A contractor who cleans station forecourts, campus paths and car parks wants an autonomous outdoor sweeper robot. Night crews are hard to find, and ride-on machines are too wide for the paths. The contractor runs the fleet and pays for its repairs, so one person must be able to change a worn broom without lifting gear. The robot works among pedestrians, cleans up to the kerb, keeps its dust down, and returns to a dock to charge, take water and dump its litter.

The maker builds small municipal vehicles. It has machining, sheet-metal, welding, woodworking and coating shops, and regular suppliers of castings, forgings, mouldings, extrusions, gears, rubber and electronics.

| Need | Target or limit |
|---|---|
| Volume | 150 a year |
| Price; tooling | €45,000; €30,000 in all |
| Cleaned path | at least 1.2 m |
| Length, width, height | at most 1.8, 1.55, 1.25 m |
| Empty mass (tail lift) | at most 400 kg |
| Litter carried | 55 kg |
| Shift | 6 h |
| Supply, to suit the fleet's chargers | 48 V, 2000 W peak |
| Travel; ramps | at least 4.5 km/h; 1 in 10, up to 20 m long |
| Ground clearance in transit | at least 50 mm |
| People | stops before touching a person, standing or lying (200 mm high, ISO 3691-4) |
| Weather | rain, 0 to 40 °C |
| Dock contacts | 655 mm above the floor, 816 mm apart |
| Dock water, 3 bar | 260 mm above the floor, 403 mm right of the robot's centre |
| Dock pit | flush with the floor, from 250 mm behind the parked rear axle |

The designer's answer:

**What the shift and the ramp ask**

I size at the limits: 400 kg empty, 55 kg of litter and about 27 kg of water, 482 kg in all. On a 1 in 10 ramp with 2% rolling resistance that asks 482 × 9.81 × 0.12 = 567 N. On the level it asks 95 N.

Suction alone could pick up the litter. A 640 mm nozzle with a 30 mm gap and air at 30 m/s passes 0.58 m³/s. At 4 kPa that is 2.3 kW, more than the whole supply. A roller broom should need about 220 W, so the broom lifts the litter and a 250 W fan only draws off dust.

A 1.2 m roller would clean the path, but it can't reach into a kerb. I use a 644 mm roller in a 950 mm body, with a 510 mm disc brush at each front corner. The discs span 1386 mm.

**Three wheels round a broom**

Two front wheels would stand where the side brushes work, and would need suspension to stay on uneven paving. One steered wheel, 944 mm ahead of the rear axle, leaves the corners free. The broom lies between, and the hopper sits over the rear axle. The tank stands on the battery. Placed behind it, the tank would add 238 mm and make the robot 1863 mm long, which is too much.

One 800 W transaxle with a differential drives both rear wheels, so there is one motor and one brake to maintain. The ramp asks 567 × 0.15 / 2 = 43 N m at each wheel. The axle gives 36 N m continuously and 90 N m at peak. The 8 N m brake gives 256 N m through the 32:1 gears, and holding on the ramp takes 71 N m.

With 250 kg on the front wheel, turning it at rest takes about 0.7 × 2450 × 0.095 / 4 = 41 N m. The servo, through its gearbox and a 20:60 gear pair, gives 60 N m. If a kerb pushes sideways with half the wheel's load, the 30 mm spindle sees 1226 × 0.305 = 374 N m, or 141 MPa. Normalised C45 yields at about 305 MPa, so it bears a single push. The sharp corner drawn at the lower bearing's shoulder must get a radius, and fatigue there is to be worked out. Two taper roller bearings carry the spindle.

The chassis rails are 63.5 × 38.1 × 3 S235 tube. Half the full mass at the middle of the wheelbase gives 558 N m and 58 MPa.

**Tools that follow the road**

Rigidly set brushes would dig in or lift off. Each lift actuator therefore pulls a pin at the end of a slot. Once it is run out, the tool rests on the road and the pin can ride 20 mm.

A side brush unit of about 10 kg puts at most 98 × 320 / 575 = 55 N on the disc's front edge. At a friction of 0.4 and a radius of 255 mm that asks 6 N m, and its motor gives 7. The unit also swings 24° inward about an upright pivot, against a spring, when a kerb pushes it.

The roller turns at 400 rpm, driven by an 800 W motor through a 24:90 toothed belt and rated at 17 N m. Its cradle weighs about 41 kg. If all of that hung at the broom's axis, holding it fully raised would take 402 × 0.358 / 0.116 = 1240 N. The actuator gives 1500 N, and a spring helps it.

To change the roller, the left skirt comes off with two screws and the idler plate with three knobs. The roller then slides out sideways. Fully raised, its top is at 360 mm, but the throat's side wall reaches down to 290, so the cradle is first let down to the road.

**From bristle to pit**

The cradle's front wall wraps the broom and aims its throw at the hopper's inlet. Because the pit is flush with the floor, I need no high lift. The hopper tips 60° about a low rear hinge, and its lip ends 286 mm behind the axle and 205 mm up.

Litter and hopper ask about 160 N m. Two 1500 N actuators give at least 2 × 1500 × 0.162 = 486 N m. The rear door's actuators are limited to 500 N each, for the sake of fingers. At full opening their lever is only 48 mm, so they give 48 N m against about 32 for a 10 kg door.

Six 0.4 mm nozzles lay the dust. Pulsed for a tenth of the time they use 0.078 l/min, so the tank lasts 5.8 h and is topped up at the dock.

**Seeing people**

From 1.47 m/s the robot runs 0.31 m before the brake bites, then 0.72 m at 1.5 m/s². With allowances for the brushes and for scanner error that makes 1.3 m. A safety scanner under the nose watches 1.6 m ahead. It looks out from about 240 mm and is tilted down 5°, so its plane is at 200 mm from 0.45 m on. A level plane at that height would pass over a lying person. In the dock the scanner is muted, the robot creeps at 0.05 m/s, and the bumper slides 4 mm against two safety edges. Once they switch, the brake takes 0.12 s to bite (0.21 less the scanner's 0.09), and the robot goes 6 mm. The bumper reaches its stops sooner, so its travel must grow or the creep must slow down.

**Skins without moulds**

Moulded skins would need about ten tools. At some €5,000 each they would break the tooling limit. Folded 5052 aluminium needs none. Steel of the same thickness would turn 26 kg of skins into about 76 kg and take the robot past 400 kg.

The frame is sawn tube and laser-cut S235, welded and powder-coated. The hopper is 304 stainless, because wet litter lies in it. Shafts and gears are turned from C45. Only the water tank earns a mould, and the broom's rubbers and the larger gaskets are cut on cheap steel-rule dies. Motors, actuators, wheels, bearings, battery and sensors are bought.

The acrylic light lens is 578 mm long and grows 0.7 mm more at each end than its steel housing over 40 K. It lies in 3 mm of soft bedding.

**Joining two halves**

The chassis takes its axle, steering, broom, brushes, hopper, filter, battery and tank from open sides. The upper frame is dressed on a stand with electronics, lights and part of the skin, then lowered and bolted from below. Leads are plugged through the open nose, and the same opening serves fuses, drives and servo. Cables run down two side passages, with slack loops at the moving units. The tank's overflow hose is 16 mm against the 8 mm filler, to keep dock pressure from building up. Its fitting is 12 mm through, as wide as the hose is inside; an 8 mm bore like the other fittings' would have less than half that area, and the tank could burst. This is to be tested.

**Against the brief**

- Volume, price and tooling: not costed. Folded skins, stock tube, one tank mould and bought drives serve all three; the mould and the dies must be priced against the €30,000 before release.
- Cleaned path: the 1.2 m are to be tested; cleaning up to the kerb is missed. The lowered discs tilt and touch only with their front arcs, so the tips must bend about 7 mm to clean 1.2 m. Beside a kerb that leaves (1386 − 1200) / 2 = 93 mm unswept, so the carrier decks must also tilt the discs outward, by an angle to be tried, up to 2°, and the brush motors must move inward to clear the bumper. At the same bend 2° halves that strip, and softer tufts, also to be tried, must reach the rest; more tilt would lift the inner tips off the litter beside the roller.
- Size: met, 1625 × 1386 × 1104 mm.
- Mass: my allowance was 320 kg, and the parts now add up to about 362. Both are under 400; to be weighed.
- Litter: 55 kg is met only for dense litter. Level with the inlet's lower edge the hopper holds 48 l, so that takes 1.15 kg/l, and leaves fill it sooner. Will the contractor accept more trips to the dock with light litter?
- Shift: to be tested. 760 W for 6 h is 4.6 kWh of a nominal 5.1 (51.2 V, 100 Ah). An aged pack will fall short: at 80% it lasts 5.4 h, less than the tank, so the robot then spends about 15 minutes of the shift on the charger, to take 0.5 kWh at 2 kW.
- Supply: 48 V met. The ratings of the travel, broom, brush, fan and steering motors add up to 2230 W, so the drives limit what the motors draw: travel to 950 W, the broom to 300 and the others to their ratings, 630 in all. With 110 W of electronics that makes 1990 W. The three lift actuators can draw 3 × 3.2 × 24 = 230 W more, so the control moves them only while the broom stands still. Up the ramp at 4.5 km/h travel takes about 567 × 1.25 / 0.8 = 890 W, and the broom needs 220. Whether this keeps the 2000 W peak is to be tested.
- Travel: met on the level, 5.3 km/h; missed down a ramp, at 3.6, and near its foot, at 2.5. Near its top the speed is still open. For 4.5 km/h down the ramp the field must reach 0.26 + 1.56 + 0.27 = 2.1 m. That, and a field for the foot, must be worked out with the further scanners, or the contractor asked whether slower ramps will do. Ramp: within peak torque but above the continuous rating, so heating is to be tested.
- Clearance: met, 68 mm under the side brushes, and 68 − 255 × sin 2° = 59 mm with the discs tilted outward as far as allowed.
- People: missed in part. In the dock only a touch stops the robot, and as it backs in, no safety scanner looks to the rear, where only the door's two safety edges feel a touch. Elsewhere a lying person nearer than 0.45 m, or straight to the side, goes unseen. Further safety scanners, looking out below 200 mm, must cover the rear, both sides and the first 0.45 m ahead, in the dock too; their places, fields and price are to be worked out. The drawn robot still lacks these scanners, a bumper travel that suits the creep, the spindle's radius, and the brushes' outward tilt and softer tufts, and can't be released without the first three. Down the ramp, where 1.5 m/s² shrinks to about 0.5, stopping from full speed takes about 2.4 m, more than the scanner's field, so the control, with the ramps in its map, holds the robot to 1 m/s there. With the allowances that takes 0.21 + 1.0 + 0.27 = 1.48 m. Close to the foot of a ramp the scanner's plane meets the slope as near as 1.19 m, so there the robot keeps to 0.7 m/s and the field to 1 m. Even downhill that takes only 0.15 + 0.49 + 0.27 = 0.91 m. At the top of a ramp the ground falls away from the plane: with the front wheel on the edge, the scanner looks out 257 mm above the level and 0.7° upward, over a lying person. The further scanner ahead must see one there too, as far off as the robot needs to stop, and the speed there is to be worked out with it. Stopping is to be tested.
- Dust: spray, fan and filter are drawn; what still escapes is to be measured.
- Weather: to be tested.
- Dock: met. The contacts are 655 mm up and 816 apart, the inlet is 260 up and 403 to the right, and the tipped lip, 286 behind the axle, is past the pit's edge at 250.
- Broom change: met in the layout, with a roller of 3.7 kg; to be tried by a fitter.

Other trade-offs remain. At full lock the rear axle turns on a 344 mm radius, so the control holds it to 0.4 m/s there, which keeps the pull to the side at 0.4² / 0.344 = 0.47 m/s², and slows the robot in wider bends to the same pull. Tipping is to be tested. The battery comes out only upward, with roof, tank and tray off. Leads with the same kind of plug can still change places on the controller, which a function test shows. A door actuator on a hopper's output would push with 1500 N, so the door's leads have plugs that are keyed to fit no other output.

design.py (build123d, millimetres) builds the pieces and their assembly, and ends with product, the parts list, where each made piece names the folder of its shop programs. Its other words: bodies: what moves as one, the first standing still; joins: how the copies of a body hold; joints: a tree, each at 0 in the pose drawn; stops: copies that meet at the end of a range; loops: pins that close a linkage; couples: gears, screws, belts and cables; followers: pushed along until they touch; rolls: how it runs on the floor; springs: their two ends; cables: drawn only; order: each copy with the way it comes from, and how far; show: about six seconds of the product at work; along: threaded on before the wire is fixed; bends: pressed aside as the other moves; limbs: a latch, tab or flap that bends as part of its piece; carries: the load of its use; yearly: how many are made in a year; spec: the ratings, loads, sizes and flows of such a product; drives: what moves each axis; tools: tool points with their payload. Part 1 of 6:

FILE: design.py
"""Driverless three-wheel road sweeper, standing with its brushes and broom raised.
x runs to the rear and y to the robot's right; the origin is on the ground under the rear axle."""
import math
from functools import cache

from build123d import *


# ---- Stock and standard parts
T20, T16, T14, T13, T11, T5, T6, T8, T10, T12 = 0.91, 1.52, 1.9, 2.28, 3.04, 4.76, 6.35, 7.94, 9.53, 12.7  # 20 to 11 gauge sheet, then plate
RAIL_W, RAIL_H, TUBE = 38.1, 63.5, 31.75
RAIL_SECTION, TUBE_SECTION, LIGHT_SECTION = (RAIL_W, RAIL_H, 3), (TUBE, TUBE, 2.3), (TUBE, TUBE, 1.5)  # the heavier tube carries the door
CLEAR = {3: 3.4, 4: 4.5, 5: 5.5, 6: 6.6, 8: 9, 10: 11, 12: 13.5}  # clearance holes; a hole of the screw's own size is tapped
CAP_HEAD = {3: (5.5, 2.5), 4: (7, 3), 5: (8.5, 4), 6: (10, 5), 8: (13, 6), 10: (16, 8), 12: (18, 10)}  # ISO 4762: head, key
KEYWAY = {14: (5, 2.3), 20: (6, 2.8), 25: (8, 3.3)}  # DIN 6885 by shaft: width, depth in the hub
CLINCH_HOLE, STUD_HOLE, PANEL_HOLE, AERIAL_STUD = 6.4, 7, 22.3, 12  # M5 clinch nut, M5 weld stud, 22 mm panel unit
RIVET_HOLE, RIVET_HEAD, FLAT_HEAD, WELD_NUT_HOLE = 7, 0.6, 1, 12.6  # M5 rivet nut, on whose reduced or flat head the next piece sits; DIN 929 M10
PIN, BUSH_D, BUSH_L, EYE_W, PLAY = 10, 12, 10, 20, 0.25  # every pivot is an ISO 7379 shoulder screw
CLEVIS_GAP, CLEVIS_PIN, FLOAT = 25, 35, 20  # a lift actuator's eye lies between two plates; its pin is free to ride so far up their slots
PIVOT_GAP = 2.1  # a bush's flange and 1.1 of float, each side of cradle, hopper and door, for the welded frame's scatter
BOSS_D, BOSS_LONG, BOSS_SHORT, SPIGOT_D, SPIGOT_L = 22, 18, 9, 16, 3
PIN_SEAT, PIN_SPIGOT = 10, 5  # an overhung pin of a 1500 N actuator stands so deep in its boss: 15 N m give 155 MPa in the shoulder and 150 on the bore
SEAM = 0.3  # root gap, each side, where two folded facets meet

# ---- Skin; the right side mirrors the left
GAP = 3
HALF, CREASE_Z, WAIST_Y, WAIST_Z = 475, 485, 450, 543  # lower body, and the facet that leans in above it
FRONT_X, REAR_X = -1228, 293
BUMPER_Y, BUMPER_X, BUMPER_END = 359, -1101, -837.5  # ends of the corner chamfer; rear edge
BUMPER_TRAVEL, LEDGE_SHOULDER, LEDGE_HEAD = 4, (7, 2.5), 18  # it slides on shoulder screws against two safety edges
BUMPER_SLOTS = (7.4, 12.4, 8.4, 12.4)  # widths, front pair and rear pair: the left front one guides, and the others take the welded frame's scatter
EDGE_AT, EDGE_SIZE, EDGE_PRELOAD, EDGE_SCREWS, EDGE_SET = (300, 460), (80, 20, 23.4), 0.3, 15, 4  # each edge's bracket can be set 4 either way
BUMPER_LOW = (317, 310, 282)  # lower edge at the front, behind the chamfer and at the rear
WAIST_FRONT = (-1203, 341)
LEDGE_IN_X, LEDGE_IN_Y, LEDGE_INSET = -1158, 387, 1.8
SKIRT_Z, SKIRT_X, FLAP_Y, ARCH_R, ARCH_LIP = 157, -750, 345, 182, 60
FLAP_DROP, PANEL_SLIDE, NOSE_TAB_Z = 30, 7, 580  # skirts and side panels hook on by sliding forward
TONGUE_XS, TONGUE_H = (118, 198), 3.5  # the waist facet runs on into the seam under the side panel
SIDE_Y, SEAM_X, SIDE_LOW, SIDE_TOP = 449, -885, 547, 985
RETURN, REAR_RETURN, HEM, TAB = 36, 48, 18, 60  # flanges of the panels
PILLAR_Y, PILLAR_PITCH = 428, 170  # screws of the upper panels
SHOULDER_Z, ROOF_Y, ROOF_Z = 999, 320, 1053
ROOF_CORNER_X, ROOF_END, ROOF_TAIL = 132, (200, 280), (350, 362)  # the tail juts out over the rear door, its full length
NOSE_X, NOSE_Y, NOSE_RETURN, NOSE_CHIN = -1191, 289, 23, 12
BAND_LOW, BAND_TOP, BROW_Z, LENS_T, LENS_SEEN = 749, 852, 975, 3, 48  # the lens shows so far round each corner
LENS_RETURN, BEDDING, BEDDING_LAP, BEAD = 65, 3, 8, 5  # 3 mm of soft bedding take the 0.7 that each end of the lens moves in 40 K; beads of sealant
HOOD_CREASE_X, HOOD_END = -858, (-770, 252)
HOOD_STUDS_AT, FOAM_T, FOAM_GAP, TAPE, TAPE_GAP = (-820, 210), 3, 2, (12, 4), 3  # seals, free and squeezed
CORNER_X, CORNER_SIDE, CORNER_TOP = -1166, (-1070, 428), 903
WINDOW_LOW, WINDOW_TOP, WINDOW_END = 746, 877, -1028
LIDAR_AT, LIDAR_D, LIDAR_LOW, LIDAR_TOP, LIDAR_GUARD_D = (-1193, 435), 112, 763, 851, 122
LIDAR_FOOT, LIDAR_BASE, LIDAR_WINDOW, LIDAR_PCD = 10, 12, 47, 80
LIDAR_ARM, LIDAR_ARM_W, LIDAR_PAD, LIDAR_POST_X, LIDAR_POST, LEAD_Z = 160, 64, 116, 69, (22.225, 63.5), 11
DOME_X, DOME_D, DOME_H, DISC_X, DISC_D, DISC_H, AERIAL_NECK = -846, 90, 44, -36, 146, 16, 4
VALANCE_X, VALANCE_Y, VALANCE_END, VALANCE_Z = -1203, 356, (-1095, 452), 258
NOZZLE_YS, NOZZLE_Z = (268, 303, 338), 291
NOZZLE_BORE, SONAR_Y, SONAR_Z = 0.4, 125, 285
# From 1.47 m/s the robot runs 0.31 m until its brake bites (0.21 s) and 0.72 m on a wet road. With 0.17 m for the brushes and 0.1 m for
# the scanner's error that is 1.3 m, so the scanner's field reaches 1.6 m ahead and widens to both sides. It is muted only in the dock, where the robot
# creeps at 0.05 m/s and the bumper's travel is enough; it reverses at no other speed. The safety relay turns the field with the steering and shortens it with the speed, but only from 0.7 m/s down, to 1 m and less: down a ramp a stop from 1 m/s takes 1.48 m.
SCANNER, SCANNER_HEAD, SCANNER_SCREWS, SCANNER_EAR = (106, 110, 83), (84, 45), (38, 64), 4  # it looks out under the valance
SCANNER_TILT, SCANNER_AHEAD, SCANNER_FLANGE = 5, 58, 45  # tilted down, it meets a lying person (ISO 3691-4: 200 high) from 0.45 m on; its shortest field is 0.85 m

# ---- Wheels and brushes
WHEEL_R, WHEEL_W, WHEEL_Y, RIM_R, DISH_Y, DISH_T, WHEEL_PCD, CAP_D = 150, 100, 410, 104, 400, 4, 100, 74
FRONT_R, FRONT_W, FRONT_RIM, STEER_X = 127, 95, 80, -944
BRUSH_X, BRUSH_Y, BRUSH_Z, BRUSH_R, BRUSH_TOP_R, BRUSH_H, BRUSH_DISC, BRUSH_PCD = -1020, 438, 68, 255, 141, 128, 17, 90

# ---- Chassis
RAIL_IN, RAIL_LOW, RAIL_FRONT = 348, 350, -895
CROSS_XS, NOSE_RAIL_Y, REAR_CROSS = (-850, -706), 89, (199, 167)
DECK_FRONT, DECK_REAR, DECK_Y, DECK_NOTCH = -1195, -590, 345, (-686, 270)
AXLE_BOLTS, AXLE_NECK = (42, 30), 50
CHAMBER_X, CHAMBER_LOW, CHAMBER_TOP, BULKHEAD_X = -585, (365, 290), 715, -224.5
INLET, OUTLET, PORT_Y = (420, 555), (615, 668), 250  # the bulkhead's openings: litter in, air out
DEFLECTOR_Z, DRAWER_XS, DRAWER_H, DRAWER_KNOBS = 567, (-556, -248), 44, [(-572, 595), (-234, 595)]

# ---- Upper frame
FRAME_TOP, MID_CROSS_X, SHELF_Z, SHELF_LIP, FRONT_LIP = 987, -75, 745, 40, 25
PANEL_ARM_AT, PANEL_ARM_W = (-1118, 215), 30  # the screws that hold the front panel
FOOT_L, FOOT_BOLTS, ROOF_FOOT_D, ROOF_FOOT_Y = 100, (36, 68), 19.05, 305  # feet, rails and deck get these holes after welding, all from one template
LEDGE_SCREW_XS, SKIRT_SCREW_XS, NOSE_STUD_YS = (-1030, -915), (-780, -280, 220), (-160, 0, 160)

# ---- Steering
STEER_RANGE, FORK_GAP, FORK_LEG_W, CROWN_Z = 70, 112, 90, 270
SPINDLE_PCD, HEAD_D, HEAD_FLANGE, HEAD_PCD, HEAD_PILOT = 62, 82, 130, 108, 72
LOWER_CONE_Z, UPPER_CUP_Z = 305, 392  # backs of the two bearings 30206
SEAL_SLEEVE, HEAD_TOP, AXLE_SPACER, DOWEL, DOWEL_SLIP = (30.1, 40, 12), 421, (20.2, 26, 6), (6, 12), 6.02
MODULE, GEAR_TEETH, PINION_TEETH, GEAR_W, GEAR_Z, BACKLASH = 2, 60, 20, 30, 430, 0.15
STOP_R, STOP_D, STOP_L, BRIDGE_Z, BRIDGE_Y, BRIDGE_FOOT, SERVO_PCD, ENCODER_SCREWS = 44, 12, 40, 474, 85, 122, 92, 34

# ---- Side brush arm: it floats about a level pivot and swings aside about an upright one
BRUSH_PIVOT, SWING_AHEAD, KNUCKLE, KNUCKLE_ENDS = (-700, 277), 70, 44.45, (28, 25)
STUB_D, STUB_TAP, STUB_BUSH, STUB_FLANGE = 25, 22, (28, 16.5), (35, 1.5)  # the bush's outside and length, and its flange's
BRUSH_DROP, BRUSH_DIP = 6.9, 3  # degrees to the road, which the brush then sweeps with its front edge; further, for hollows and wear
BRUSH_SWING, SWING_STOP_R, HORN_EYE, HORN_HOLE = 24, 35, (6, 31), 7  # swung in, the hard disc lies within the body's width
CRANK_AT, CRANK_SPRING_X, UPRIGHT_X = (42, 150), 66, 52  # from the level pivot; behind the brush's axis
SWING_SPRING = (3, 22)  # wire and outside; 210 N hold the arm out, and 30 N at the disc push it in
CARRIER_Z, BRUSH_MOTOR_D, BRUSH_MOTOR_L, BRUSH_MOTOR_PCD = 253, 60, 150, 50
SHORT_ACTUATOR, LONG_ACTUATOR, RESERVE = 160, 320, 4  # pin to pin, drawn in; the stroke that is left when door and hopper lie on their gaskets

# ---- Main broom; its places are measured from the cradle's pivot, in the working position
CRADLE_PIVOT, CRADLE_LIFT, CRADLE_WALLS, CRADLE_EDGE, CRADLE_PIN = (-740, 260), 13, (192, 490), -180, (128, 38)
CRADLE_DIP, SIDE_EDGE, LIFT_Y = 6, -190, 303.5  # it sinks so many degrees further, for hollows and wear
BROOM_SPRING, SPRING_RISE = (4.5, 38), 240  # wire and outside; at work it pulls 480 N, which leaves 100 N of the cradle's weight on the bristles
SCROLL, SCROLL_R = [(192, -91), (215, -36), (250, -1)], 254  # the front wall wraps the broom and aims its throw at the hopper's inlet
IDLER_OPENING, IDLER_KNOBS = 285, [(172, -140), (190, -25), (503, -140)]
BROOM_AT, BROOM_R, BROOM_HALF, CORE_D, CORE_BORE, TOOTH_W, TORQUE_BAR = (340, -120), 140, 322, 76, 60, 12, 25.4
BELT_PITCH, BELT_CENTRES, BELT_SLOPE, BELT_Y, BELT_W, PULLEY_TEETH = 5, 252, 7, 360, 25, (24, 90)
BROOM_MOTOR_PCD, STRIP_Z, RUBBER_T, RUBBER_LOW, RUBBER_SLOT = 100, -165, 5, -257, 30
FLAP_FOOT, FLAP_LEAN, FLAP_SEAT, FLAP_L, FLAP_TONGUE = 10, 20, 32, 84, 30  # the back wall's top leans out and carries a flap, which the bulkhead bends by 14 at work
PILE, SIDE_SEAL_L, END_FLOAT = (12, 10), 250, 7  # brush seals, width and height; the room for the wave spring at the broom's idler end

# ---- Hopper, rear door, filter
HOPPER_FRONT, HOPPER_REAR, HOPPER_LOW, HOPPER_TOP = -213, 283, 245, 690
HOPPER_HINGE, HOPPER_PIN, HOPPER_PUSH, HOPPER_TIP = (250, 222), (128, 371), 14, 60
HOPPER_RIB_XS, HOPPER_RIB_H, BAFFLE_Z, BAFFLE_L, SCREEN_SLOT, SCREEN_PITCH = (-90, 90, 262), 18, 585, 150, 8, 12
DOOR_Y, DOOR_LOW, DOORWAY_TOP, DOOR_HINGE_Z, DOOR_PIN, DOOR_OPEN, DOOR_HEM = 342, 205, 950, 926, (236, 786), 85, 40
DOOR_EDGE, HINGE_GUARD, DOOR_LEAD, DOOR_LEAD_HOLE = (720, 15, 20), (935, 980), (400, 962), 10  # a safety edge on each jamb, and a rubber strip over the hinge gap
FILTER_L, FILTER_W, FILTER_H, COVER_H, KNOB_AT, FAN_PCD = 330, 570, 62, 58, (177, 240), 256
FILTER_SEAL, FILTER_SQUEEZE, KNOB_STUD = (10, 4), 1, 70  # a foam seal on each face; with both squeezed the studs still end 8 above the walls
LID_SPRING = (1.4, 14)  # wire and outside; four of them lift the lid off the filter when its knobs are slackened

# ---- Battery, tank and electrics
BATTERY_X, BATTERY_L, BATTERY_W, BATTERY_H, BATTERY_BOLTS = -727, 238, 456, 230, (85, 254)
TANK_H, TANK_WALL, TANK_R, BEAD_R, BEAD_DEPTH, BEAD_Y, STRAP_W, STRAP_X, TRAY_LIP = 262, 4, 20, 30, 5, 75, 25, 75, 32
LIGHT_WALL_X, SPACER_H, BOARD_T = -1140, 8, 1.6
LED_BOARD, LED_HOLES, LED_ROWS, LED_COLUMNS, LED_PITCH = (280, 96), (125, 42), 5, 20, 14
CONTROLLER, CONTROLLER_HOLES, CONTROLLER_AT = (220, 110), (105, 50), (-1030, 77)
CASE, CASE_FOOT, CASE_STUDS, LID_STUDS = (117, 62, 50), 20, (128, 35), (105, 48)  # the controller's cover: half length, half width, height
LEAD_SEAL_T, LEAD_SEAL_GAP, TERMINAL_PITCH, END_PLUGS = 2, 1.7, 5.08, 101
ACTUATOR_PLUGS = {"Left brush": -90, "Broom": -68, "Left hopper": -46, "Left door": -24, "Right door": 12, "Right hopper": 34, "Right brush": 56}
OUTPUT_PLUGS = {**{name: -92 + 13 * k for k, name in enumerate(("Valve", "Shaker", "Left band", "Left lamp", "Right lamp", "Right band", "Pump"))}, "Sounder": 82}
CONTROLLER_PLUGS = {"Supply": (-END_PLUGS, -18), "Stop loop": (-END_PLUGS, 7.5),  # pin 1 of each; every cable has a plug of its own, like plugs have like pins, and the door's two are keyed to fit no other output
                    "Computer": (END_PLUGS, -28), "Drives": (END_PLUGS, -10), "Encoder": (END_PLUGS, 8),
                    **{name: (x, 44) for name, x in ACTUATOR_PLUGS.items()}, **{name: (x, -45) for name, x in OUTPUT_PLUGS.items()},
                    **{name: (10 + 14 * k, -45) for k, name in enumerate(("Rear left", "Rear right", "Front left", "Front right", "Tank level"))}}


# ---- Ways of drawing
SIDES = (-1, 1)
UP = (Align.CENTER, Align.CENTER, Align.MIN)
X, Y, Z = Vector(1, 0, 0), Vector(0, 1, 0), Vector(0, 0, 1)


def polar(r, degrees, about=(0, 0)):
    return about[0] + r * math.cos(math.radians(degrees)), about[1] + r * math.sin(math.radians(degrees))


def ring(d, count, start=0, about=(0, 0)):
    """Points on a bolt circle."""
    return [polar(d / 2, start + 360 * k / count, about) for k in range(count)]


def grid(xs, ys):
    return [(x, y) for x in xs for y in ys]


def level(points, z):
    return [(*p, z) for p in points]


def both(*values):
    return [s * v for v in values for s in SIDES]


def board_screws(corner):
    return grid((-corner[0], 0, corner[0]), both(corner[1]))


def flip(points):
    """The same corners on the robot's other side."""
    return [(x, -y, z) for x, y, z in points]


def outline(*corners):
    """A polygon's sketch; a third number in a corner is its radius."""
    with BuildSketch(mode=Mode.PRIVATE) as sketch:
        area = sum(a[0] * b[1] - a[1] * b[0] for a, b in zip(corners, corners[1:] + corners[:1]))
        Polygon(*[c[:2] for c in (corners if area > 0 else corners[::-1])], align=None)
        for x, y, *radius in corners:
            if radius and radius[0]:
                fillet(sketch.vertices().sort_by_distance((x, y, 0))[0], radius[0])
    return sketch.sketch


def oblong(x0, x1, y0, y1, r=0):
    return outline((x0, y0, r), (x1, y0, r), (x1, y1, r), (x0, y1, r))


def turned(*corners, mode=Mode.ADD):
    """Revolves the outline (radius, z) about z."""
    revolve(Plane.XZ * outline(*corners), Axis.Z, mode=mode)


def holes(d, points, along=Z, reach=40):
    """Holes through what lies within reach of each point, either way."""
    with Locations(*[Plane(Vector(p), z_dir=along).location for p in points]):
        Cylinder(d / 2, 2 * reach, mode=Mode.SUBTRACT)


def slots(width, t, *ends):
    """Slots through a plate t thick, each from one centre to another."""
    for a, b in ends:
        way = Vector(b) - Vector(a)
        with BuildSketch(mode=Mode.PRIVATE) as sketch:
            with Locations((Vector(a) + Vector(b)) / 2):
                SlotCenterToCenter(way.length, width, rotation=math.degrees(math.atan2(way.Y, way.X)))
        extrude(sketch.sketch, t, dir=Z, mode=Mode.SUBTRACT)


def float_slot(t, pin, degrees):
    """The pin lies at one end of it and can travel FLOAT, with 1 mm to spare."""
    slots(PIN + 0.2, t, (polar(0.1, degrees, pin), polar(FLOAT + 1, degrees, pin)))


def block(x0, x1, y0, y1, z0, z1, r=0, mode=Mode.ADD):
    extrude(Plane.XY.offset(z0) * oblong(x0, x1, y0, y1, r), z1 - z0, dir=Z, mode=mode)


def rod(d, start, along, length, mode=Mode.ADD):
    with Locations(Plane(Vector(start), z_dir=along).location):
        Cylinder(d / 2, length, align=UP, mode=mode)


def blind(d, points, depth, way=Z):
    for p in points:
        rod(d, p, way, depth, Mode.SUBTRACT)


def plate(t, *corners):
    extrude(outline(*corners), t, dir=Z)


def box_tube(section, length):
    """Stock tube from z = 0 up."""
    w, h, wall = section
    block(-w / 2, w / 2, -h / 2, h / 2, 0, length, 1.5 * wall)
    block(wall - w / 2, w / 2 - wall, wall - h / 2, h / 2 - wall, 0, length, wall / 2, Mode.SUBTRACT)


def keyway(shaft, z0, z1):
    """A hub's keyway, toward +x."""
    width, depth = KEYWAY[shaft]
    block(0, shaft / 2 + depth, -width / 2, width / 2, z0, z1, mode=Mode.SUBTRACT)


def fitted_key(shaft, z0, z1):
    """The key that a bought shaft comes with."""
    width, depth = KEYWAY[shaft]
    block(0, shaft / 2 + depth - 0.3, 0.02 - width / 2, width / 2 - 0.02, z0, z1)


def hexagon(flats, z0, z1, mode=Mode.ADD):
    plan = outline(*ring(flats / math.cos(math.pi / 6), 6))
    extrude(Plane.XY.offset(z0) * plan, z1 - z0, dir=Z, mode=mode)


def swung(point, degrees, about=(0, 0)):
    """A point (x, z) turned anticlockwise as seen from the robot's left."""
    return polar(math.dist(point, about), degrees + math.degrees(math.atan2(point[1] - about[1], point[0] - about[0])), about)


def moved(points, by):
    return [(p[0] + by[0], p[1] + by[1], *p[2:]) for p in points]


def normal(corners):
    return sum((a.cross(b) for a, b in zip(corners, corners[1:] + corners[:1])), Vector()).normalized()


def folded(t, inside, *facets, seam=SEAM):
    """Sheet t thick, bent at an inner radius of t (1.5 t in plate). Each facet lists its corners on one face of the sheet; the metal lies toward
    "inside" of the first. A later facet is bent off an earlier one along its first two corners; other edges that meet are seams."""
    r = t if t <= 3 else 1.5 * t
    flats = [[Vector(p) for p in facet] for facet in facets]
    if normal(flats[0]).dot(inside) > 0:
        flats[0].reverse()
    edges = lambda k: list(zip(flats[k], flats[k][1:] + flats[k][:1]))
    lies_on = lambda p, a, b: (p - a).length + (p - b).length - (b - a).length < 1e-6
    back, bends = [[0.0] * len(f) for f in flats], []
    for child in range(1, len(flats)):
        p, q = flats[child][:2]
        parent, i = next((k, i) for k in range(child) for i, e in enumerate(edges(k)) if lies_on(p, *e) and lies_on(q, *e))
        a, b = edges(parent)[i]
        if (q - p).dot(b - a) > 0:
            flats[child] = [q, p, *flats[child][:1:-1]]
        angle = normal(flats[parent]).get_signed_angle(normal(flats[child]), b - a)
        back[parent][i] = back[child][0] = (r + t * (angle > 0)) * math.tan(math.radians(abs(angle) / 2))
        bends.append((parent, i, child, angle))
    for k in range(len(flats)):
        for i, (a, b) in enumerate(edges(k)):
            for other in range(len(flats)):
                if other != k and not back[k][i] and any((a - q).length + (b - p).length < 1e-6 for p, q in edges(other)):
                    back[k][i] = t * math.tan(math.radians(normal(flats[k]).get_angle(normal(flats[other])) / 2)) + seam
    trimmed, solids = [], []
    for k, flat in enumerate(flats):
        n, corners = normal(flat), []
        inward = [n.cross(b - a).normalized() for a, b in edges(k)]
        for i, p in enumerate(flat):
            u, v, cos = inward[i - 1], inward[i], inward[i - 1].dot(inward[i])
            corners.append(p + (u * (back[k][i - 1] - back[k][i] * cos) + v * (back[k][i] - back[k][i - 1] * cos)) / (1 - cos * cos))
        trimmed.append(corners)
        solids.append(Solid.extrude(Face(Wire.make_polygon(corners)), n * -t))
    for parent, i, child, angle in bends:
        a, b, n = trimmed[parent][i], trimmed[parent][(i + 1) % len(flats[parent])], normal(flats[parent])
        way = (b - a).normalized()
        p, q = a + way * max(0, (trimmed[child][1] - a).dot(way)), a + way * min((b - a).length, (trimmed[child][0] - a).dot(way))
        axis = Axis(p - n * (r + t), way) if angle > 0 else Axis(p + n * r, -way)
        solids.append(Solid.revolve(Face(Wire.make_polygon([p, q, q - n * t, p - n * t])), abs(angle), axis))
    add(solids[0].fuse(*solids[1:], tol=1e-5).clean())


def flange(a, b, way, inset=0):
    """A square flange on the edge from a to b."""
    along = (Vector(b) - Vector(a)).normalized() * inset
    a, b = Vector(a) + along, Vector(b) - along
    return [a, b, b + way, a + way]


def across(path, y0, y1):
    """Facets of one section: the path's (x, z) from y0 to y1."""
    return [[(a[0], y0, a[1]), (a[0], y1, a[1]), (b[0], y1, b[1]), (b[0], y0, b[1])] for a, b in zip(path, path[1:])]


def lengthwise(path, x0, x1):
    """Facets of one section: the path's (y, z) from x0 to x1."""
    return [[(x0, *a), (x1, *a), (x1, *b), (x0, *b)] for a, b in zip(path, path[1:])]


def on_plane(corners, x=None, y=None, z=None):
    """The point in the plane of three corners that has the two coordinates given."""
    n, given = normal([Vector(c) for c in corners]), (x, y, z)
    k = given.index(None)
    missing = (n.dot(Vector(corners[0])) - sum(a * b for a, b in zip(n, given) if b is not None)) / tuple(n)[k]
    return (*given[:k], missing, *given[k + 1:])


def mirrored(shape):
    with BuildPart() as part:
        add(mirror(shape, Plane.XZ, mode=Mode.PRIVATE))
    return part.part


# ---- Sizes that follow from the list
RAIL_OUT, RAIL_TOP, RAIL_Y, RAIL_Z = RAIL_IN + RAIL_W, RAIL_LOW + RAIL_H, RAIL_IN + RAIL_W / 2, RAIL_LOW + RAIL_H / 2
DECK_Z, TAIL_X = RAIL_TOP + T5, REAR_X - T14 - RIVET_HEAD - T11  # top of the deck; end of the frame, behind which the rear panel lies
HANGER_Y, AXLE_SCREWS = RAIL_IN - T6, moved(grid(both(AXLE_BOLTS[0]), both(AXLE_BOLTS[1])), (0, WHEEL_R))
POST_XS, POST_IN = (SEAM_X + T11 / 2 + TUBE / 2, TAIL_X - RIVET_HEAD - TUBE / 2), RAIL_Y - TUBE / 2
NOSE_POST_X, NOSE_POST_Y = LEDGE_IN_X + 1 + TUBE / 2, NOSE_Y - T14 - RIVET_HEAD - TUBE / 2
WAIST_RAIL_Y, WAIST_RAIL_Z, SKIRT_FRONT = RAIL_Y + TUBE, WAIST_Z - T14 - FLAT_HEAD - TUBE / 2, BUMPER_END + BUMPER_TRAVEL + 1
EYE = (EYE_W + PLAY) / 2
WAIST_RAIL_FRONT, STUD_Z, SIDE_MID = LEDGE_SCREW_XS[0] - 25, SHELF_Z - 24, (SIDE_LOW + SIDE_TOP) / 2
FOOT_BOLT_XS = [x + way * d for x, way in zip(POST_XS, (1, -1)) for d in FOOT_BOLTS]
NOSE_FOOT_BOLTS = grid([NOSE_POST_X], both(*[NOSE_POST_Y - d for d in FOOT_BOLTS]))
EDGE_X, EDGE_BRACKET_Y = FRONT_X + T14 + EDGE_SIZE[2] - EDGE_PRELOAD, NOSE_POST_Y - TUBE / 2 - RIVET_HEAD - T11
EDGE_SCREW_ZS, SCANNER_BOLTS = [EDGE_AT[1] + z for z in both(EDGE_SCREWS)], grid(both(SCANNER_SCREWS[0]), both(SCANNER_SCREWS[1]))
PANEL_ARMS = grid(PANEL_ARM_AT[:1], both(PANEL_ARM_AT[1]))

WAIST_CORNER = (WAIST_FRONT[0] + (BUMPER_X - FRONT_X) * (WAIST_Y - WAIST_FRONT[1]) / (HALF - BUMPER_Y), WAIST_Y)
CORNER_B, CORNER_C, CORNER_D = (*CORNER_SIDE, CORNER_TOP), (SEAM_X - T11 / 2, SIDE_Y, SHOULDER_Z), (SEAM_X - T11 / 2, ROOF_Y, ROOF_Z)
CORNER_A = on_plane([CORNER_B, CORNER_C, CORNER_D], x=CORNER_X, z=CORNER_TOP)
CHAMFER_WAY, CHEEK_WAY = (Vector(CORNER_B) - Vector(CORNER_A)).normalized(), (Vector(CORNER_C[:2]) - Vector(CORNER_SIDE)).normalized()
CHAMFER_IN, CHEEK_IN = CHAMFER_WAY.cross(Z), CHEEK_WAY.cross(Z)
MARKER_L = (WINDOW_END - CORNER_SIDE[0]) / CHEEK_WAY.X
ROOF_D, ROOF_F, ROOF_G = (ROOF_CORNER_X, ROOF_Y, ROOF_Z), (*ROOF_END, ROOF_Z), (REAR_X, SIDE_Y, SHOULDER_Z)
ROOF_E = on_plane([ROOF_D, ROOF_F, ROOF_G], *ROOF_TAIL)
HOOD_Z, HOOD_STUD_Z, HOOD_STUDS = ROOF_Z + FOAM_GAP + T14, BAND_TOP + 22, grid([HOOD_STUDS_AT[0]], both(HOOD_STUDS_AT[1]))
STRIP_PLANE = [CORNER_A, CORNER_D, (CORNER_X, 0, CORNER_TOP)]  # the corner panels' top strips, which run in under the hood
STRIP_WAY = Vector(CORNER_D[0] - CORNER_X, 0, ROOF_Z - CORNER_TOP).normalized()


def on_chamfer(along, inward, z):
    return Vector(*CORNER_A[:2], z) + CHAMFER_WAY * along + CHAMFER_IN * inward


def on_cheek(along, inward, z):
    return Vector(*CORNER_SIDE, z) + CHEEK_WAY * along + CHEEK_IN * inward


def handed(point, side):
    """A point or direction of the right side, on the side given."""
    x, y, z = Vector(point)
    return Vector(x, side * y, z)


PILLAR_ZS = [SIDE_MID + z for z in both(PILLAR_PITCH)]
SKIRT_TAIL_SCREWS = grid([HALF - 30], (195, 445))
TAIL_NUTS = grid(both(PILLAR_Y), PILLAR_ZS) + [(s * y, z) for s in SIDES for y, z in SKIRT_TAIL_SCREWS]
CORNER_STUDS = [on_chamfer(along, T14, STUD_Z) for along in (50, 125)]
LIDAR_SCREWS = grid([LIDAR_ARM - 22], both(16))  # from the lidar's axis, x along its arm
CAP_SCREWS = grid([LIDAR_POST_X], both(20))
BRACKET_SCREWS = [Vector(*LIDAR_AT, SHELF_Z) + CHAMFER_IN * a + CHAMFER_WAY * b for a, b in LIDAR_SCREWS]
POCKET_BACK = [(-1085, NOSE_Y + 3), (WINDOW_END + 15, 380)]
POCKET_WAY = (Vector(POCKET_BACK[1]) - Vector(POCKET_BACK[0])).normalized()
POCKET_LEAD, POCKET_HOLE, POCKET_TOP, LEAD_HOLE = Vector(*POCKET_BACK[0], 778) + POCKET_WAY * 92, 16, WINDOW_TOP + 4, 24
POCKET_SCREWS = [tuple(Vector(POCKET_BACK[0]) + POCKET_WAY * along + POCKET_WAY.cross(Z) * 12)[:2] for along in (28, 86)]
LIGHT_SCREWS, LIGHT_Y, LIGHT_ROOF = grid([LIGHT_WALL_X - 22], NOSE_STUD_YS), NOSE_Y - LENS_T - BEDDING, BAND_TOP + BEDDING
BAND_MID = (BAND_LOW + BAND_TOP) / 2
LED_YS = both(LED_BOARD[0] / 2 + 0.5)
LED_SCREWS = [(y + a, BAND_MID + b) for y in LED_YS for a, b in board_screws(LED_HOLES)]
CONTROLLER_SCREWS = moved([(y, x) for x, y in board_screws(CONTROLLER_HOLES)], CONTROLLER_AT)
CASE_SCREWS = moved(grid(both(CASE_STUDS[1]), both(CASE_STUDS[0])), CONTROLLER_AT)
TAIL_SCREW_ZS = (480, 700, 900)
# (y, z); the charging contacts stand high above the water inlet and the wheels' spray
TAIL_UNITS = {"Stop button": grid(both(408), [850]), "Tail lamp": grid(both(408), [770]), "Isolator": [(-408, 712)], "Rear camera": [(408, 712)],
              "Charging contact": grid(both(408), [655]), "Ultrasonic sensor": grid(both(403), [315]), "Water inlet": [(403, 260)], "Sounder": [(-403, 260)]}

PINION_X = STEER_X - MODULE * (GEAR_TEETH + PINION_TEETH) / 2
BRIDGE_BOLTS = grid((PINION_X - 20, STEER_X + 40), both(BRIDGE_FOOT))
BRIDGE_DOWELS = grid([STEER_X - 20], both(BRIDGE_FOOT))
SPINDLE_Z, HEAD_LOW = CROWN_Z + T12, LOWER_CONE_Z - 8

JOURNAL = KNUCKLE + 2 * STUB_FLANGE[1] + PLAY
KNUCKLE_Y, SWING_X, HEEL_Z = RAIL_OUT + T12 + JOURNAL / 2, BRUSH_PIVOT[0] - SWING_AHEAD, BRUSH_PIVOT[1] + KNUCKLE / 2 + STUB_FLANGE[1]
HORN_Z, ARM_END = HEEL_Z + T6 + TUBE, SWING_X - 18
SWING_STOP = polar(SWING_STOP_R, BRUSH_SWING / 2)  # from the upright pivot, y outboard
CRANK_PIN, CRANK_SPRING = moved([CRANK_AT], BRUSH_PIVOT)[0], (CRANK_SPRING_X, HORN_Z + T6 / 2 - BRUSH_PIVOT[1])
CRANK_SLOT = 180 - math.degrees(math.asin((CRANK_PIN[1] - RAIL_Z) / SHORT_ACTUATOR))  # in line with the actuator
BRUSH_ANCHOR, BOSS_ANCHOR = polar(-SHORT_ACTUATOR, CRANK_SLOT, CRANK_PIN), KNUCKLE_Y - EYE - RAIL_OUT
BRUSH_TOP = BRUSH_Z + BRUSH_H + BRUSH_DISC

CRADLE_OUT = RAIL_IN - T8 - PIVOT_GAP
CRADLE_IN = CRADLE_OUT - T6
MOTOR_AT = polar(BELT_CENTRES, 180 - BELT_SLOPE, BROOM_AT)
LIFT_PIN = moved([swung(CRADLE_PIN, CRADLE_LIFT)], CRADLE_PIVOT)[0]
LIFT_ANCHOR, SPRING_ANCHOR = ((LIFT_PIN[0], LIFT_PIN[1] + rise) for rise in (SHORT_ACTUATOR, SPRING_RISE))
SIDE_STRIP_XS, CROSS_STRIP_YS = (210, 265, 415, 470), (-300, -150, 0, 150, 300)
GUARD_XS, GUARD_Y, GUARD_SCREWS = (44, 426), 418, [(26, -89), (444, -85), (444, -125)]
PULLEY_RS = [n * BELT_PITCH / math.tau - 0.57 for n in PULLEY_TEETH]  # HTD 5M, over the teeth
FLAP_TOP = polar(FLAP_SEAT, 90 - FLAP_LEAN, (CRADLE_WALLS[1], FLAP_FOOT))
FLAP = Pos(CRADLE_WALLS[1], 0, FLAP_FOOT) * Rot(0, FLAP_LEAN, 0) * Pos(0, 0, FLAP_SEAT / 2)  # at the middle of its row of screws
DEFLECTOR_LEG = [polar(SCROLL_R + out, angle, CRADLE_PIVOT) for out, angle in ((15, 39), (9, 29))]

HOPPER_EYE = HANGER_Y - BOSS_LONG - EYE_W - PLAY  # face of the hopper's bosses
HOPPER_Y = HOPPER_EYE - BOSS_LONG - T6
HOPPER_ANCHOR = polar(LONG_ACTUATOR + RESERVE, 180 + HOPPER_PUSH, HOPPER_PIN)
DOOR_HINGE, DOOR_RIB_Y = (POST_XS[1], DOOR_HINGE_Z), POST_IN - BOSS_LONG - PIVOT_GAP - T8
DOOR_EYE = DOOR_RIB_Y - BOSS_SHORT  # face of the bosses for the door's actuators
DOOR_ANCHOR = (MID_CROSS_X, DOOR_PIN[1] + math.sqrt((LONG_ACTUATOR + RESERVE) ** 2 - (DOOR_PIN[0] - MID_CROSS_X) ** 2))
FILTER_X, FILTER_Z = (CHAMBER_X + BULKHEAD_X + T11) / 2, CHAMBER_TOP + T5
FILTER_STACK = FILTER_H + 2 * (FILTER_SEAL[1] - FILTER_SQUEEZE)
COVER_Z = FILTER_Z + FILTER_STACK + T11
KNOBS = grid(both(KNOB_AT[0]), both(KNOB_AT[1]))
FILTER_STOPS = KNOBS + [(0, FILTER_W / 2 + BOSS_D / 2 + 1)]  # the knobs' bosses guide the filter in from the left, against a fifth
DRAWER_Z, DRAWER_Y = DEFLECTOR_Z + T16, RAIL_IN + FOAM_GAP  # its floor; the back of its front

BATTERY_SCREWS = grid(both(BATTERY_BOLTS[0]), both(BATTERY_BOLTS[1]))
TRAY_Y, TRAY_H, BATTERY_EAR = BATTERY_W / 2 + 15, BATTERY_H + 5, 4
STRAP_SCREW_Z, STRAP_Y = TRAY_H - 30, TRAY_Y + RIVET_HEAD
DECK_BOSSES = BRIDGE_BOLTS + moved(BATTERY_SCREWS, (BATTERY_X, 0))

# Bought boxes with two mounting ears: length, width, height, and where each stands (x, y, z, turned by)
BOXES = {"Motor drive": (150, 96, 48, [(-1062, 245, DECK_Z, 90), (-950, 245, DECK_Z, 90)]),
         "Converter": (150, 96, 42, [(-1062, -245, DECK_Z, 90)]),
         "Contactor": (56, 56, 72, [(-960, -195, DECK_Z, 0)]),
         "Fuse holder": (70, 36, 34, [(-960, -300, DECK_Z, 0)]),
         "Busbar block": (220, 44, 38, [(-1130, 0, DECK_Z, 90)]),
         "Water pump": (80, 50, 54, [(-778, 300, DECK_Z, 0)]),
         "Water valve": (40, 36, 62, [(-792, -305, DECK_Z, 0)]),
         "Computer": (170, 150, 62, [(-1015, -165, SHELF_Z, 90)]),
         "Router": (100, 64, 30, [(-925, 20, SHELF_Z, 90)]),
         "Satellite receiver": (70, 56, 28, [(-1040, 245, SHELF_Z, 0)]),
         "Fuse block": (100, 40, 34, [(-905, -262, SHELF_Z, 90)]),
         "Safety relay": (100, 56, 70, [(-925, 226, SHELF_Z, 90)])}
FINNED = ("Motor drive", "Converter", "Computer")
END_SOCKETS = (*FINNED, "Water pump")
SHELF_HOLES, DECK_HOLES, GROMMET_D = [(-912, 128), (-912, -160)], grid([-1165], both(160)), 40  # cable and hose ways


def ears(name, z=None):
    """Where the screws of a box's copies stand."""
    return [polar(BOXES[name][0] / 2 + 9, turn + half, (x, y)) for x, y, level, turn in BOXES[name][3] if z in (None, level) for half in (0, 180)]


SHELF_STUDS = [p for name in BOXES for p in ears(name, SHELF_Z)] + CASE_SCREWS + [(x, s * y) for s in SIDES for x, y in POCKET_SCREWS]


# ---- Bearings 30206 and the broom's flanged units, to their data sheets
TAPER_BORE = 30  # bore
TAPER_OD = 62  # outside diameter
TAPER_T = 17.25  # width in all, back to back
TAPER_B = 16  # width of the inner ring
TAPER_CW = 14  # width of the outer ring
TAPER_RI = 1  # inner ring: corner radius at the back, smallest
TAPER_RO = 1  # outer ring: corner radius at the back, smallest
TAPER_ROLLER = 7.5  # roller diameter, middle
TAPER_N = 16  # rollers
TAPER_ANGLE = 14  # outer raceway from the axis
TAPER_LEAN = 12  # roller axis from the shaft's axis
TAPER_APEX = -100  # height where the cones meet
TAPER_S = 111  # from there to the roller's middle


def make_taper_outer_ring():
    slope = math.tan(math.radians(TAPER_ANGLE))
    with BuildPart() as ring:
        Cylinder(TAPER_OD / 2, TAPER_CW, align=(Align.CENTER, Align.CENTER, Align.MIN))
        fillet(ring.edges().filter_by(GeomType.CIRCLE).sort_by(Axis.Z)[0], TAPER_RO)
        Cone(0.04 - TAPER_APEX * slope, 0.04 + (TAPER_CW - TAPER_APEX) * slope, TAPER_CW, align=(Align.CENTER, Align.CENTER, Align.MIN), mode=Mode.SUBTRACT)
    return ring.part


def make_taper_inner_ring():
    half = math.radians(TAPER_ANGLE - TAPER_LEAN)  # the roller's own taper
    slope = math.tan(math.radians(TAPER_LEAN) - half)
    long = 0.68 * TAPER_B
    low, high = TAPER_T - 0.87 * TAPER_B, TAPER_T - 0.19 * TAPER_B  # the raceway lies between two ribs
    r_low, r_high = (low - TAPER_APEX) * slope + 0.05, (high - TAPER_APEX) * slope + 0.05
    cage = (TAPER_BORE + TAPER_OD) / 4 + 0.2 * TAPER_ROLLER
    flare = 0.41 * TAPER_B * math.tan(math.radians(TAPER_LEAN))
    with BuildPart() as ring:
        with Locations((0, 0, (low + high) / 2)):
            Cone(cage - flare, cage + flare, 0.82 * TAPER_B)
            Cone(cage - flare - 0.12 * TAPER_ROLLER, cage + flare - 0.12 * TAPER_ROLLER, 0.82 * TAPER_B, mode=Mode.SUBTRACT)
        with Locations(*[Rot(0, 0, 360 * k / TAPER_N) * Pos(0, 0, TAPER_APEX) * Rot(0, TAPER_LEAN, 0) * Pos(0, 0, TAPER_S) for k in range(TAPER_N)]):
            Cone((TAPER_S - long / 2) * math.tan(half), (TAPER_S + long / 2) * math.tan(half), long)
        with BuildSketch(Plane.XZ):
            Polygon((TAPER_BORE / 2, TAPER_T - TAPER_B), (r_low + 0.12 * TAPER_ROLLER, TAPER_T - TAPER_B), (r_low + 0.12 * TAPER_ROLLER, low), (r_low, low), (r_high, high),
                    (r_high + 0.35 * TAPER_ROLLER, high), (r_high + 0.35 * TAPER_ROLLER, TAPER_T), (TAPER_BORE / 2, TAPER_T), align=None)
        revolve(axis=Axis.Z)
        fillet(ring.edges().filter_by(GeomType.CIRCLE).group_by(Axis.Z)[-1].sort_by(SortBy.RADIUS)[0], TAPER_RI)
    return ring.part


BROOM_SHAFT, UNIT_D, UNIT_L, UNIT_PILOT = 20, 58, 44, (56, 6)  # two bearings 6204 in a piloted housing; their middles stand 30 apart
UNIT_W, UNIT_FLANGE, UNIT_BOLTS, UNIT_EAR = 60, 12, 90, 23  # its oval flange
UNIT_ENDS = (-UNIT_PILOT[1], UNIT_L - UNIT_PILOT[1])  # from the flange's face


def ball_rows(play):
    """The inner rings' outline, with each row of balls drawn as a rib."""
    r, top, half = 14.3 + play, 20.45 + play, 3.95 + play
    ribs = [((r, z - half), (top, z - half, 2), (top, z + half, 2), (r, z + half)) for z in (UNIT_ENDS[0] + 7, UNIT_ENDS[1] - 7)]
    return [(r, UNIT_ENDS[0]), *ribs[0], *ribs[1], (r, UNIT_ENDS[1])]


@cache
def make_bearing_housing():
    """With both outer rings and their seals."""
    with BuildPart() as part:
        with BuildSketch():
            Circle(UNIT_W / 2)
            with Locations(*grid(both(UNIT_BOLTS / 2), [0])):
                Circle(UNIT_EAR / 2)
            make_hull()
        extrude(amount=UNIT_FLANGE)
        turned((0, UNIT_ENDS[0]), (UNIT_PILOT[0] / 2, UNIT_ENDS[0], 1), (UNIT_PILOT[0] / 2, 0), (UNIT_D / 2, 0), (UNIT_D / 2, UNIT_ENDS[1], 1), (0, UNIT_ENDS[1]))
        turned((0, UNIT_ENDS[0]), *ball_rows(0.05), (0, UNIT_ENDS[1]), mode=Mode.SUBTRACT)
        holes(40, level([(0, 0)], UNIT_ENDS[0]) + level([(0, 0)], UNIT_ENDS[1]), reach=0.6)  # the seals lie a little deep
        holes(CLEAR[10], grid(both(UNIT_BOLTS / 2), [0]))
    return part.part


@cache
def make_bearing_inner_ring():
    """Both inner rings and the spacer between them."""
    with BuildPart() as part:
        turned((BROOM_SHAFT / 2, UNIT_ENDS[0], 1), *ball_rows(0), (BROOM_SHAFT / 2, UNIT_ENDS[1], 1))
    return part.part


# ---- Skin: drawn in the body's own frame, the right-hand piece first
@cache
def make_bumper():
    plan = [(FRONT_X, BUMPER_Y), (BUMPER_X, HALF), (BUMPER_END, HALF)]
    low = [(*p, z) for p, z in zip(plan, BUMPER_LOW)]
    crease = [(*p, CREASE_Z) for p in plan]
    top = [(*p, WAIST_Z) for p in (WAIST_FRONT, WAIST_CORNER, (BUMPER_END, WAIST_Y))]
    wing = [[low[k], crease[k], crease[k + 1], low[k + 1]] for k in (0, 1)] + [[crease[k], crease[k + 1], top[k + 1], top[k]] for k in (0, 1)]
    with BuildPart() as part:
        folded(T14, X, [low[0], crease[0], *flip([crease[0], low[0]])], [*flip([crease[0]]), crease[0], top[0], *flip([top[0]])], *wing, *map(flip, wing))
    return part.part


@cache
def make_skirt_right():
    nose, toe = Vector(SKIRT_FRONT, HALF, BUMPER_LOW[2]), Vector(SKIRT_X, HALF, SKIRT_Z)
    heel, tail, head = (REAR_X, HALF, SKIRT_Z), (REAR_X, HALF, CREASE_Z), (SKIRT_FRONT, HALF, CREASE_Z)
    flap = flange(nose, toe, Y * (FLAP_Y - HALF), 2)
    drop = (toe - nose).normalized() * FLAP_DROP  # the brush arm passes over the flap
    waist, = lengthwise([(HALF, CREASE_Z), (WAIST_Y, WAIST_Z)], SKIRT_FRONT, REAR_X)
    tongue = [on_plane(waist[:3], x=x, z=WAIST_Z + h) for x, h in (*grid(TONGUE_XS[1:], (0, TONGUE_H)), *grid(TONGUE_XS[:1], (TONGUE_H, 0)))]
    with BuildPart() as part:
        folded(T14, -Y, [nose, toe, heel, tail, head], [*waist[:3], *tongue, waist[3]],
               [*flap[:3], flap[3] + drop, flap[0] + drop - Y * 30], flange(heel, tail, -Y * REAR_RETURN, 3))
        holes(2 * ARCH_R, [(0, HALF, WHEEL_R)], Y)
        holes(CLEAR[5], [(REAR_X, *p) for p in SKIRT_TAIL_SCREWS], X)
    return part.part


@cache
def make_skirt_left():
    return mirrored(make_skirt_right())

LEDGE_SLOT = LEDGE_SHOULDER[0] + 0.4


@cache
def make_skirt_ledge():
    """Welded along the top of a skirt, which hooks on by it under three screw heads; turned over for the other side"""
    with BuildPart() as part:
        block(SKIRT_FRONT, TAIL_X - PANEL_SLIDE - 2, LEDGE_IN_Y, WAIST_Y - LEDGE_INSET, 0, T14)
        block(TONGUE_XS[0] - 1, TONGUE_XS[1] + 1, WAIST_Y - 2 * LEDGE_INSET, WAIST_Y, 0, T14, mode=Mode.SUBTRACT)
        for x in SKIRT_SCREW_XS:
            bend = (x - PANEL_SLIDE, WAIST_RAIL_Y)
            slots(LEDGE_SLOT, T14, ((x, WAIST_RAIL_Y), bend), (bend, (bend[0], LEDGE_IN_Y - 5)))
    return part.part


@cache
def make_side_panel():
    """The same on both sides: it is symmetrical about its middle height."""
    half = (SIDE_TOP - SIDE_LOW) / 2
    a, b, c, d = [(x, 0, z) for x, z in ((SEAM_X + T11 / 2, -half), (REAR_X, -half), (REAR_X, half), (SEAM_X + T11 / 2, half))]
    with BuildPart() as part:
        folded(T14, -Y, [a, b, c, d], flange(a, b, -Y * HEM, 14), flange(c, d, -Y * HEM, 14), flange(d, a, -Y * RETURN, 4),
               *[flange((REAR_X, 0, z - TAB / 2), (REAR_X, 0, z + TAB / 2), -Y * RETURN) for z in both(PILLAR_PITCH)])
        holes(CLEAR[8], [(SEAM_X, PILLAR_Y - SIDE_Y, z) for z in both(PILLAR_PITCH)], X)  # slip over the heads of the corner panel's screws
        holes(CLEAR[5], [(REAR_X, PILLAR_Y - SIDE_Y, z) for z in both(PILLAR_PITCH)], X)
    return part.part


@cache
def make_corner_panel_right():
    foot = lambda p, z=SIDE_LOW: (p[0], p[1], z)
    strip = lambda x, y: on_plane(STRIP_PLANE, x=x, y=y)
    tuck, under = NOSE_Y - HEM, SEAM_X - 50
    with BuildPart() as part:
        folded(T14, -Y, [foot(CORNER_B), CORNER_B, CORNER_C, foot(CORNER_C)], [foot(CORNER_B), CORNER_B, CORNER_A, foot(CORNER_A)],
               [CORNER_B, CORNER_C, CORNER_D, CORNER_A], flange(foot(CORNER_C), foot(CORNER_C, PILLAR_ZS[1] + 16), -Y * RETURN),
               [CORNER_A, CORNER_D, strip(CORNER_D[0], NOSE_Y + 2), strip(under, NOSE_Y + 2), strip(under, tuck), strip(CORNER_X, tuck)])
        window = Plane(on_cheek(MARKER_L, 0, WINDOW_LOW), x_dir=-CHEEK_WAY, z_dir=Z)
        extrude(window * oblong(0, 200, -20, 200), WINDOW_TOP - WINDOW_LOW, mode=Mode.SUBTRACT)
        holes(CLINCH_HOLE, [(SEAM_X, PILLAR_Y, z) for z in PILLAR_ZS], X, 6)
    return part.part


@cache
def make_corner_panel_left():
    return mirrored(make_corner_panel_right())


def hood_slots():
    """Open to the front, for the hood's two studs and its antenna's nut"""
    for (x, y), width in [(p, STUD_HOLE) for p in HOOD_STUDS] + [((DOME_X, 0), 22)]:
        block(HOOD_CREASE_X - 20, x + width / 2, y - width / 2, y + width / 2, ROOF_Z - 5, ROOF_Z + 5, 3, Mode.SUBTRACT)


@cache
def make_hood_seal():
    """Lies in the lap of hood and roof"""
    half = [(HOOD_CREASE_X + 4, NOSE_Y - 4, 3), (HOOD_END[0] - 4, HOOD_END[1] - 2, 3)]
    with BuildPart() as part:
        extrude(Plane.XY.offset(ROOF_Z) * outline(*half, *flip(half)[::-1]), FOAM_T, dir=Z)
        hood_slots()
    return part.part


@cache
def make_roof():
    x0, notch = SEAM_X + T11 / 2, NOSE_Y + 2
    top = [(HOOD_CREASE_X + 2, notch, ROOF_Z), (x0, notch, ROOF_Z), (x0, ROOF_Y, ROOF_Z), ROOF_D, ROOF_F]
    eave = (x0, SIDE_Y, SHOULDER_Z)
    wing = [[top[2], ROOF_D, ROOF_G, eave], [tuple(p) for p in flange(eave, ROOF_G, Z * (SIDE_TOP + GAP - SHOULDER_Z))], [ROOF_F, ROOF_D, ROOF_G, ROOF_E]]
    with BuildPart() as part:
        folded(T14, -Z, top + flip(top)[::-1], [*flip([ROOF_F]), ROOF_F, ROOF_E, *flip([ROOF_E])], flange(*flip([ROOF_E]), ROOF_E, -Z * HEM, 3), *wing, *map(flip, wing), seam=0.7)
        holes(AERIAL_STUD + 0.5, [(DISC_X, 0, ROOF_Z)])
        hood_slots()
    return part.part


@cache
def make_hood():
    chin, brow, crease, end = (NOSE_X, NOSE_Y, BAND_TOP + 1), (NOSE_X, NOSE_Y, BROW_Z), (HOOD_CREASE_X, NOSE_Y, HOOD_Z), (*HOOD_END, HOOD_Z)
    over = lambda x: (x, NOSE_Y, on_plane(STRIP_PLANE, x=x, y=0)[2] + TAPE_GAP / STRIP_WAY.X)  # on the tape of the corner panel's strip
    cheek_x, stop = NOSE_X + NOSE_RETURN, on_plane([brow, crease, *flip([brow])], x=SEAM_X - 5, y=NOSE_Y)
    cheek = [brow, stop, (stop[0], NOSE_Y, stop[2] - 16), (SEAM_X - 48, NOSE_Y, stop[2] - 16), over(SEAM_X - 48), over(cheek_x), (cheek_x, NOSE_Y, chin[2]), chin]
    with BuildPart() as part:
        folded(T14, -Z, [brow, crease, *flip([crease, brow])], [*flip([brow]), brow, chin, *flip([chin])], [*flip([crease]), crease, end, *flip([end])], cheek, flip(cheek))
        holes(AERIAL_STUD + 0.5, [(DOME_X, 0, HOOD_Z)])
    return part.part


@cache
def make_front_panel():
    """The service cover of the power and steering bay. Its two forked tabs slide under screw heads on the nose posts"""
    low, top, back, tab, slot = WAIST_Z + 1, BAND_LOW - 1, NOSE_X + NOSE_RETURN, NOSE_POST_X + 12, LEDGE_SHOULDER[0] + 2
    chin = [(NOSE_X, low + NOSE_CHIN), (NOSE_X + NOSE_CHIN, low)]
    fork = [(back, NOSE_TAB_Z + 14), (tab, NOSE_TAB_Z + 14), (tab, NOSE_TAB_Z - 14), (back, NOSE_TAB_Z - 14)]
    side = [(x, NOSE_Y, z) for x, z in (chin[0], (NOSE_X, top), (back, top), *fork, (back, low), chin[1])]
    with BuildPart() as part:
        folded(T14, X, side[:2] + flip(side[:2])[::-1], side, flip(side), *across(chin, -NOSE_Y, NOSE_Y))
        with BuildSketch(Plane.XZ):
            with Locations((tab, NOSE_TAB_Z)):
                SlotCenterToCenter(2 * (tab - NOSE_POST_X + 1), slot)
        extrude(amount=NOSE_Y, both=True, mode=Mode.SUBTRACT)
    return part.part


@cache
def make_panel_arm():
    """Two of them reach from the front panel's back under the shelf"""
    x, z = PANEL_ARM_AT[0], SHELF_Z - T11
    with BuildPart() as part:
        folded(T11, -Z, *across([(x + 12, z), (NOSE_X + T14, z), (NOSE_X + T14, z - 45)], -PANEL_ARM_W / 2, PANEL_ARM_W / 2))
        holes(CLINCH_HOLE, [(x, 0, z)], reach=5)
    return part.part


@cache
def make_bumper_ledge():
    """Closes the top of the bumper and carries it."""
    (x, y), corner_x, inset, r = WAIST_FRONT, WAIST_CORNER[0], LEDGE_INSET, LEDGE_SHOULDER[0] / 2
    half = [(x + inset, y - 1), (corner_x + 1, WAIST_Y - inset), (BUMPER_END, WAIST_Y - inset), (BUMPER_END, LEDGE_IN_Y), (CORNER_SIDE[0], LEDGE_IN_Y, 10), (LEDGE_IN_X - BUMPER_TRAVEL, NOSE_Y + 6, 10)]
    with BuildPart() as part:
        plate(T14, *half, *[(p[0], -p[1], *p[2:]) for p in half[::-1]])
        for (x, y), width in zip(grid(LEDGE_SCREW_XS, both(WAIST_RAIL_Y)), BUMPER_SLOTS):
            block(x - BUMPER_TRAVEL - r, x + r, y - width / 2, y + width / 2, 0, T14, r, Mode.SUBTRACT)
    return part.part


ARCH_START = math.degrees(math.asin((SKIRT_Z - WHEEL_R) / ARCH_R))


@cache
def make_arch_lip():
    with BuildPart() as part:
        revolve(Plane.XZ.rotated((0, 0, ARCH_START)) * oblong(ARCH_R, ARCH_R + T14, 0, ARCH_LIP), Axis.Z, 180 - 2 * ARCH_START)
    return part.part
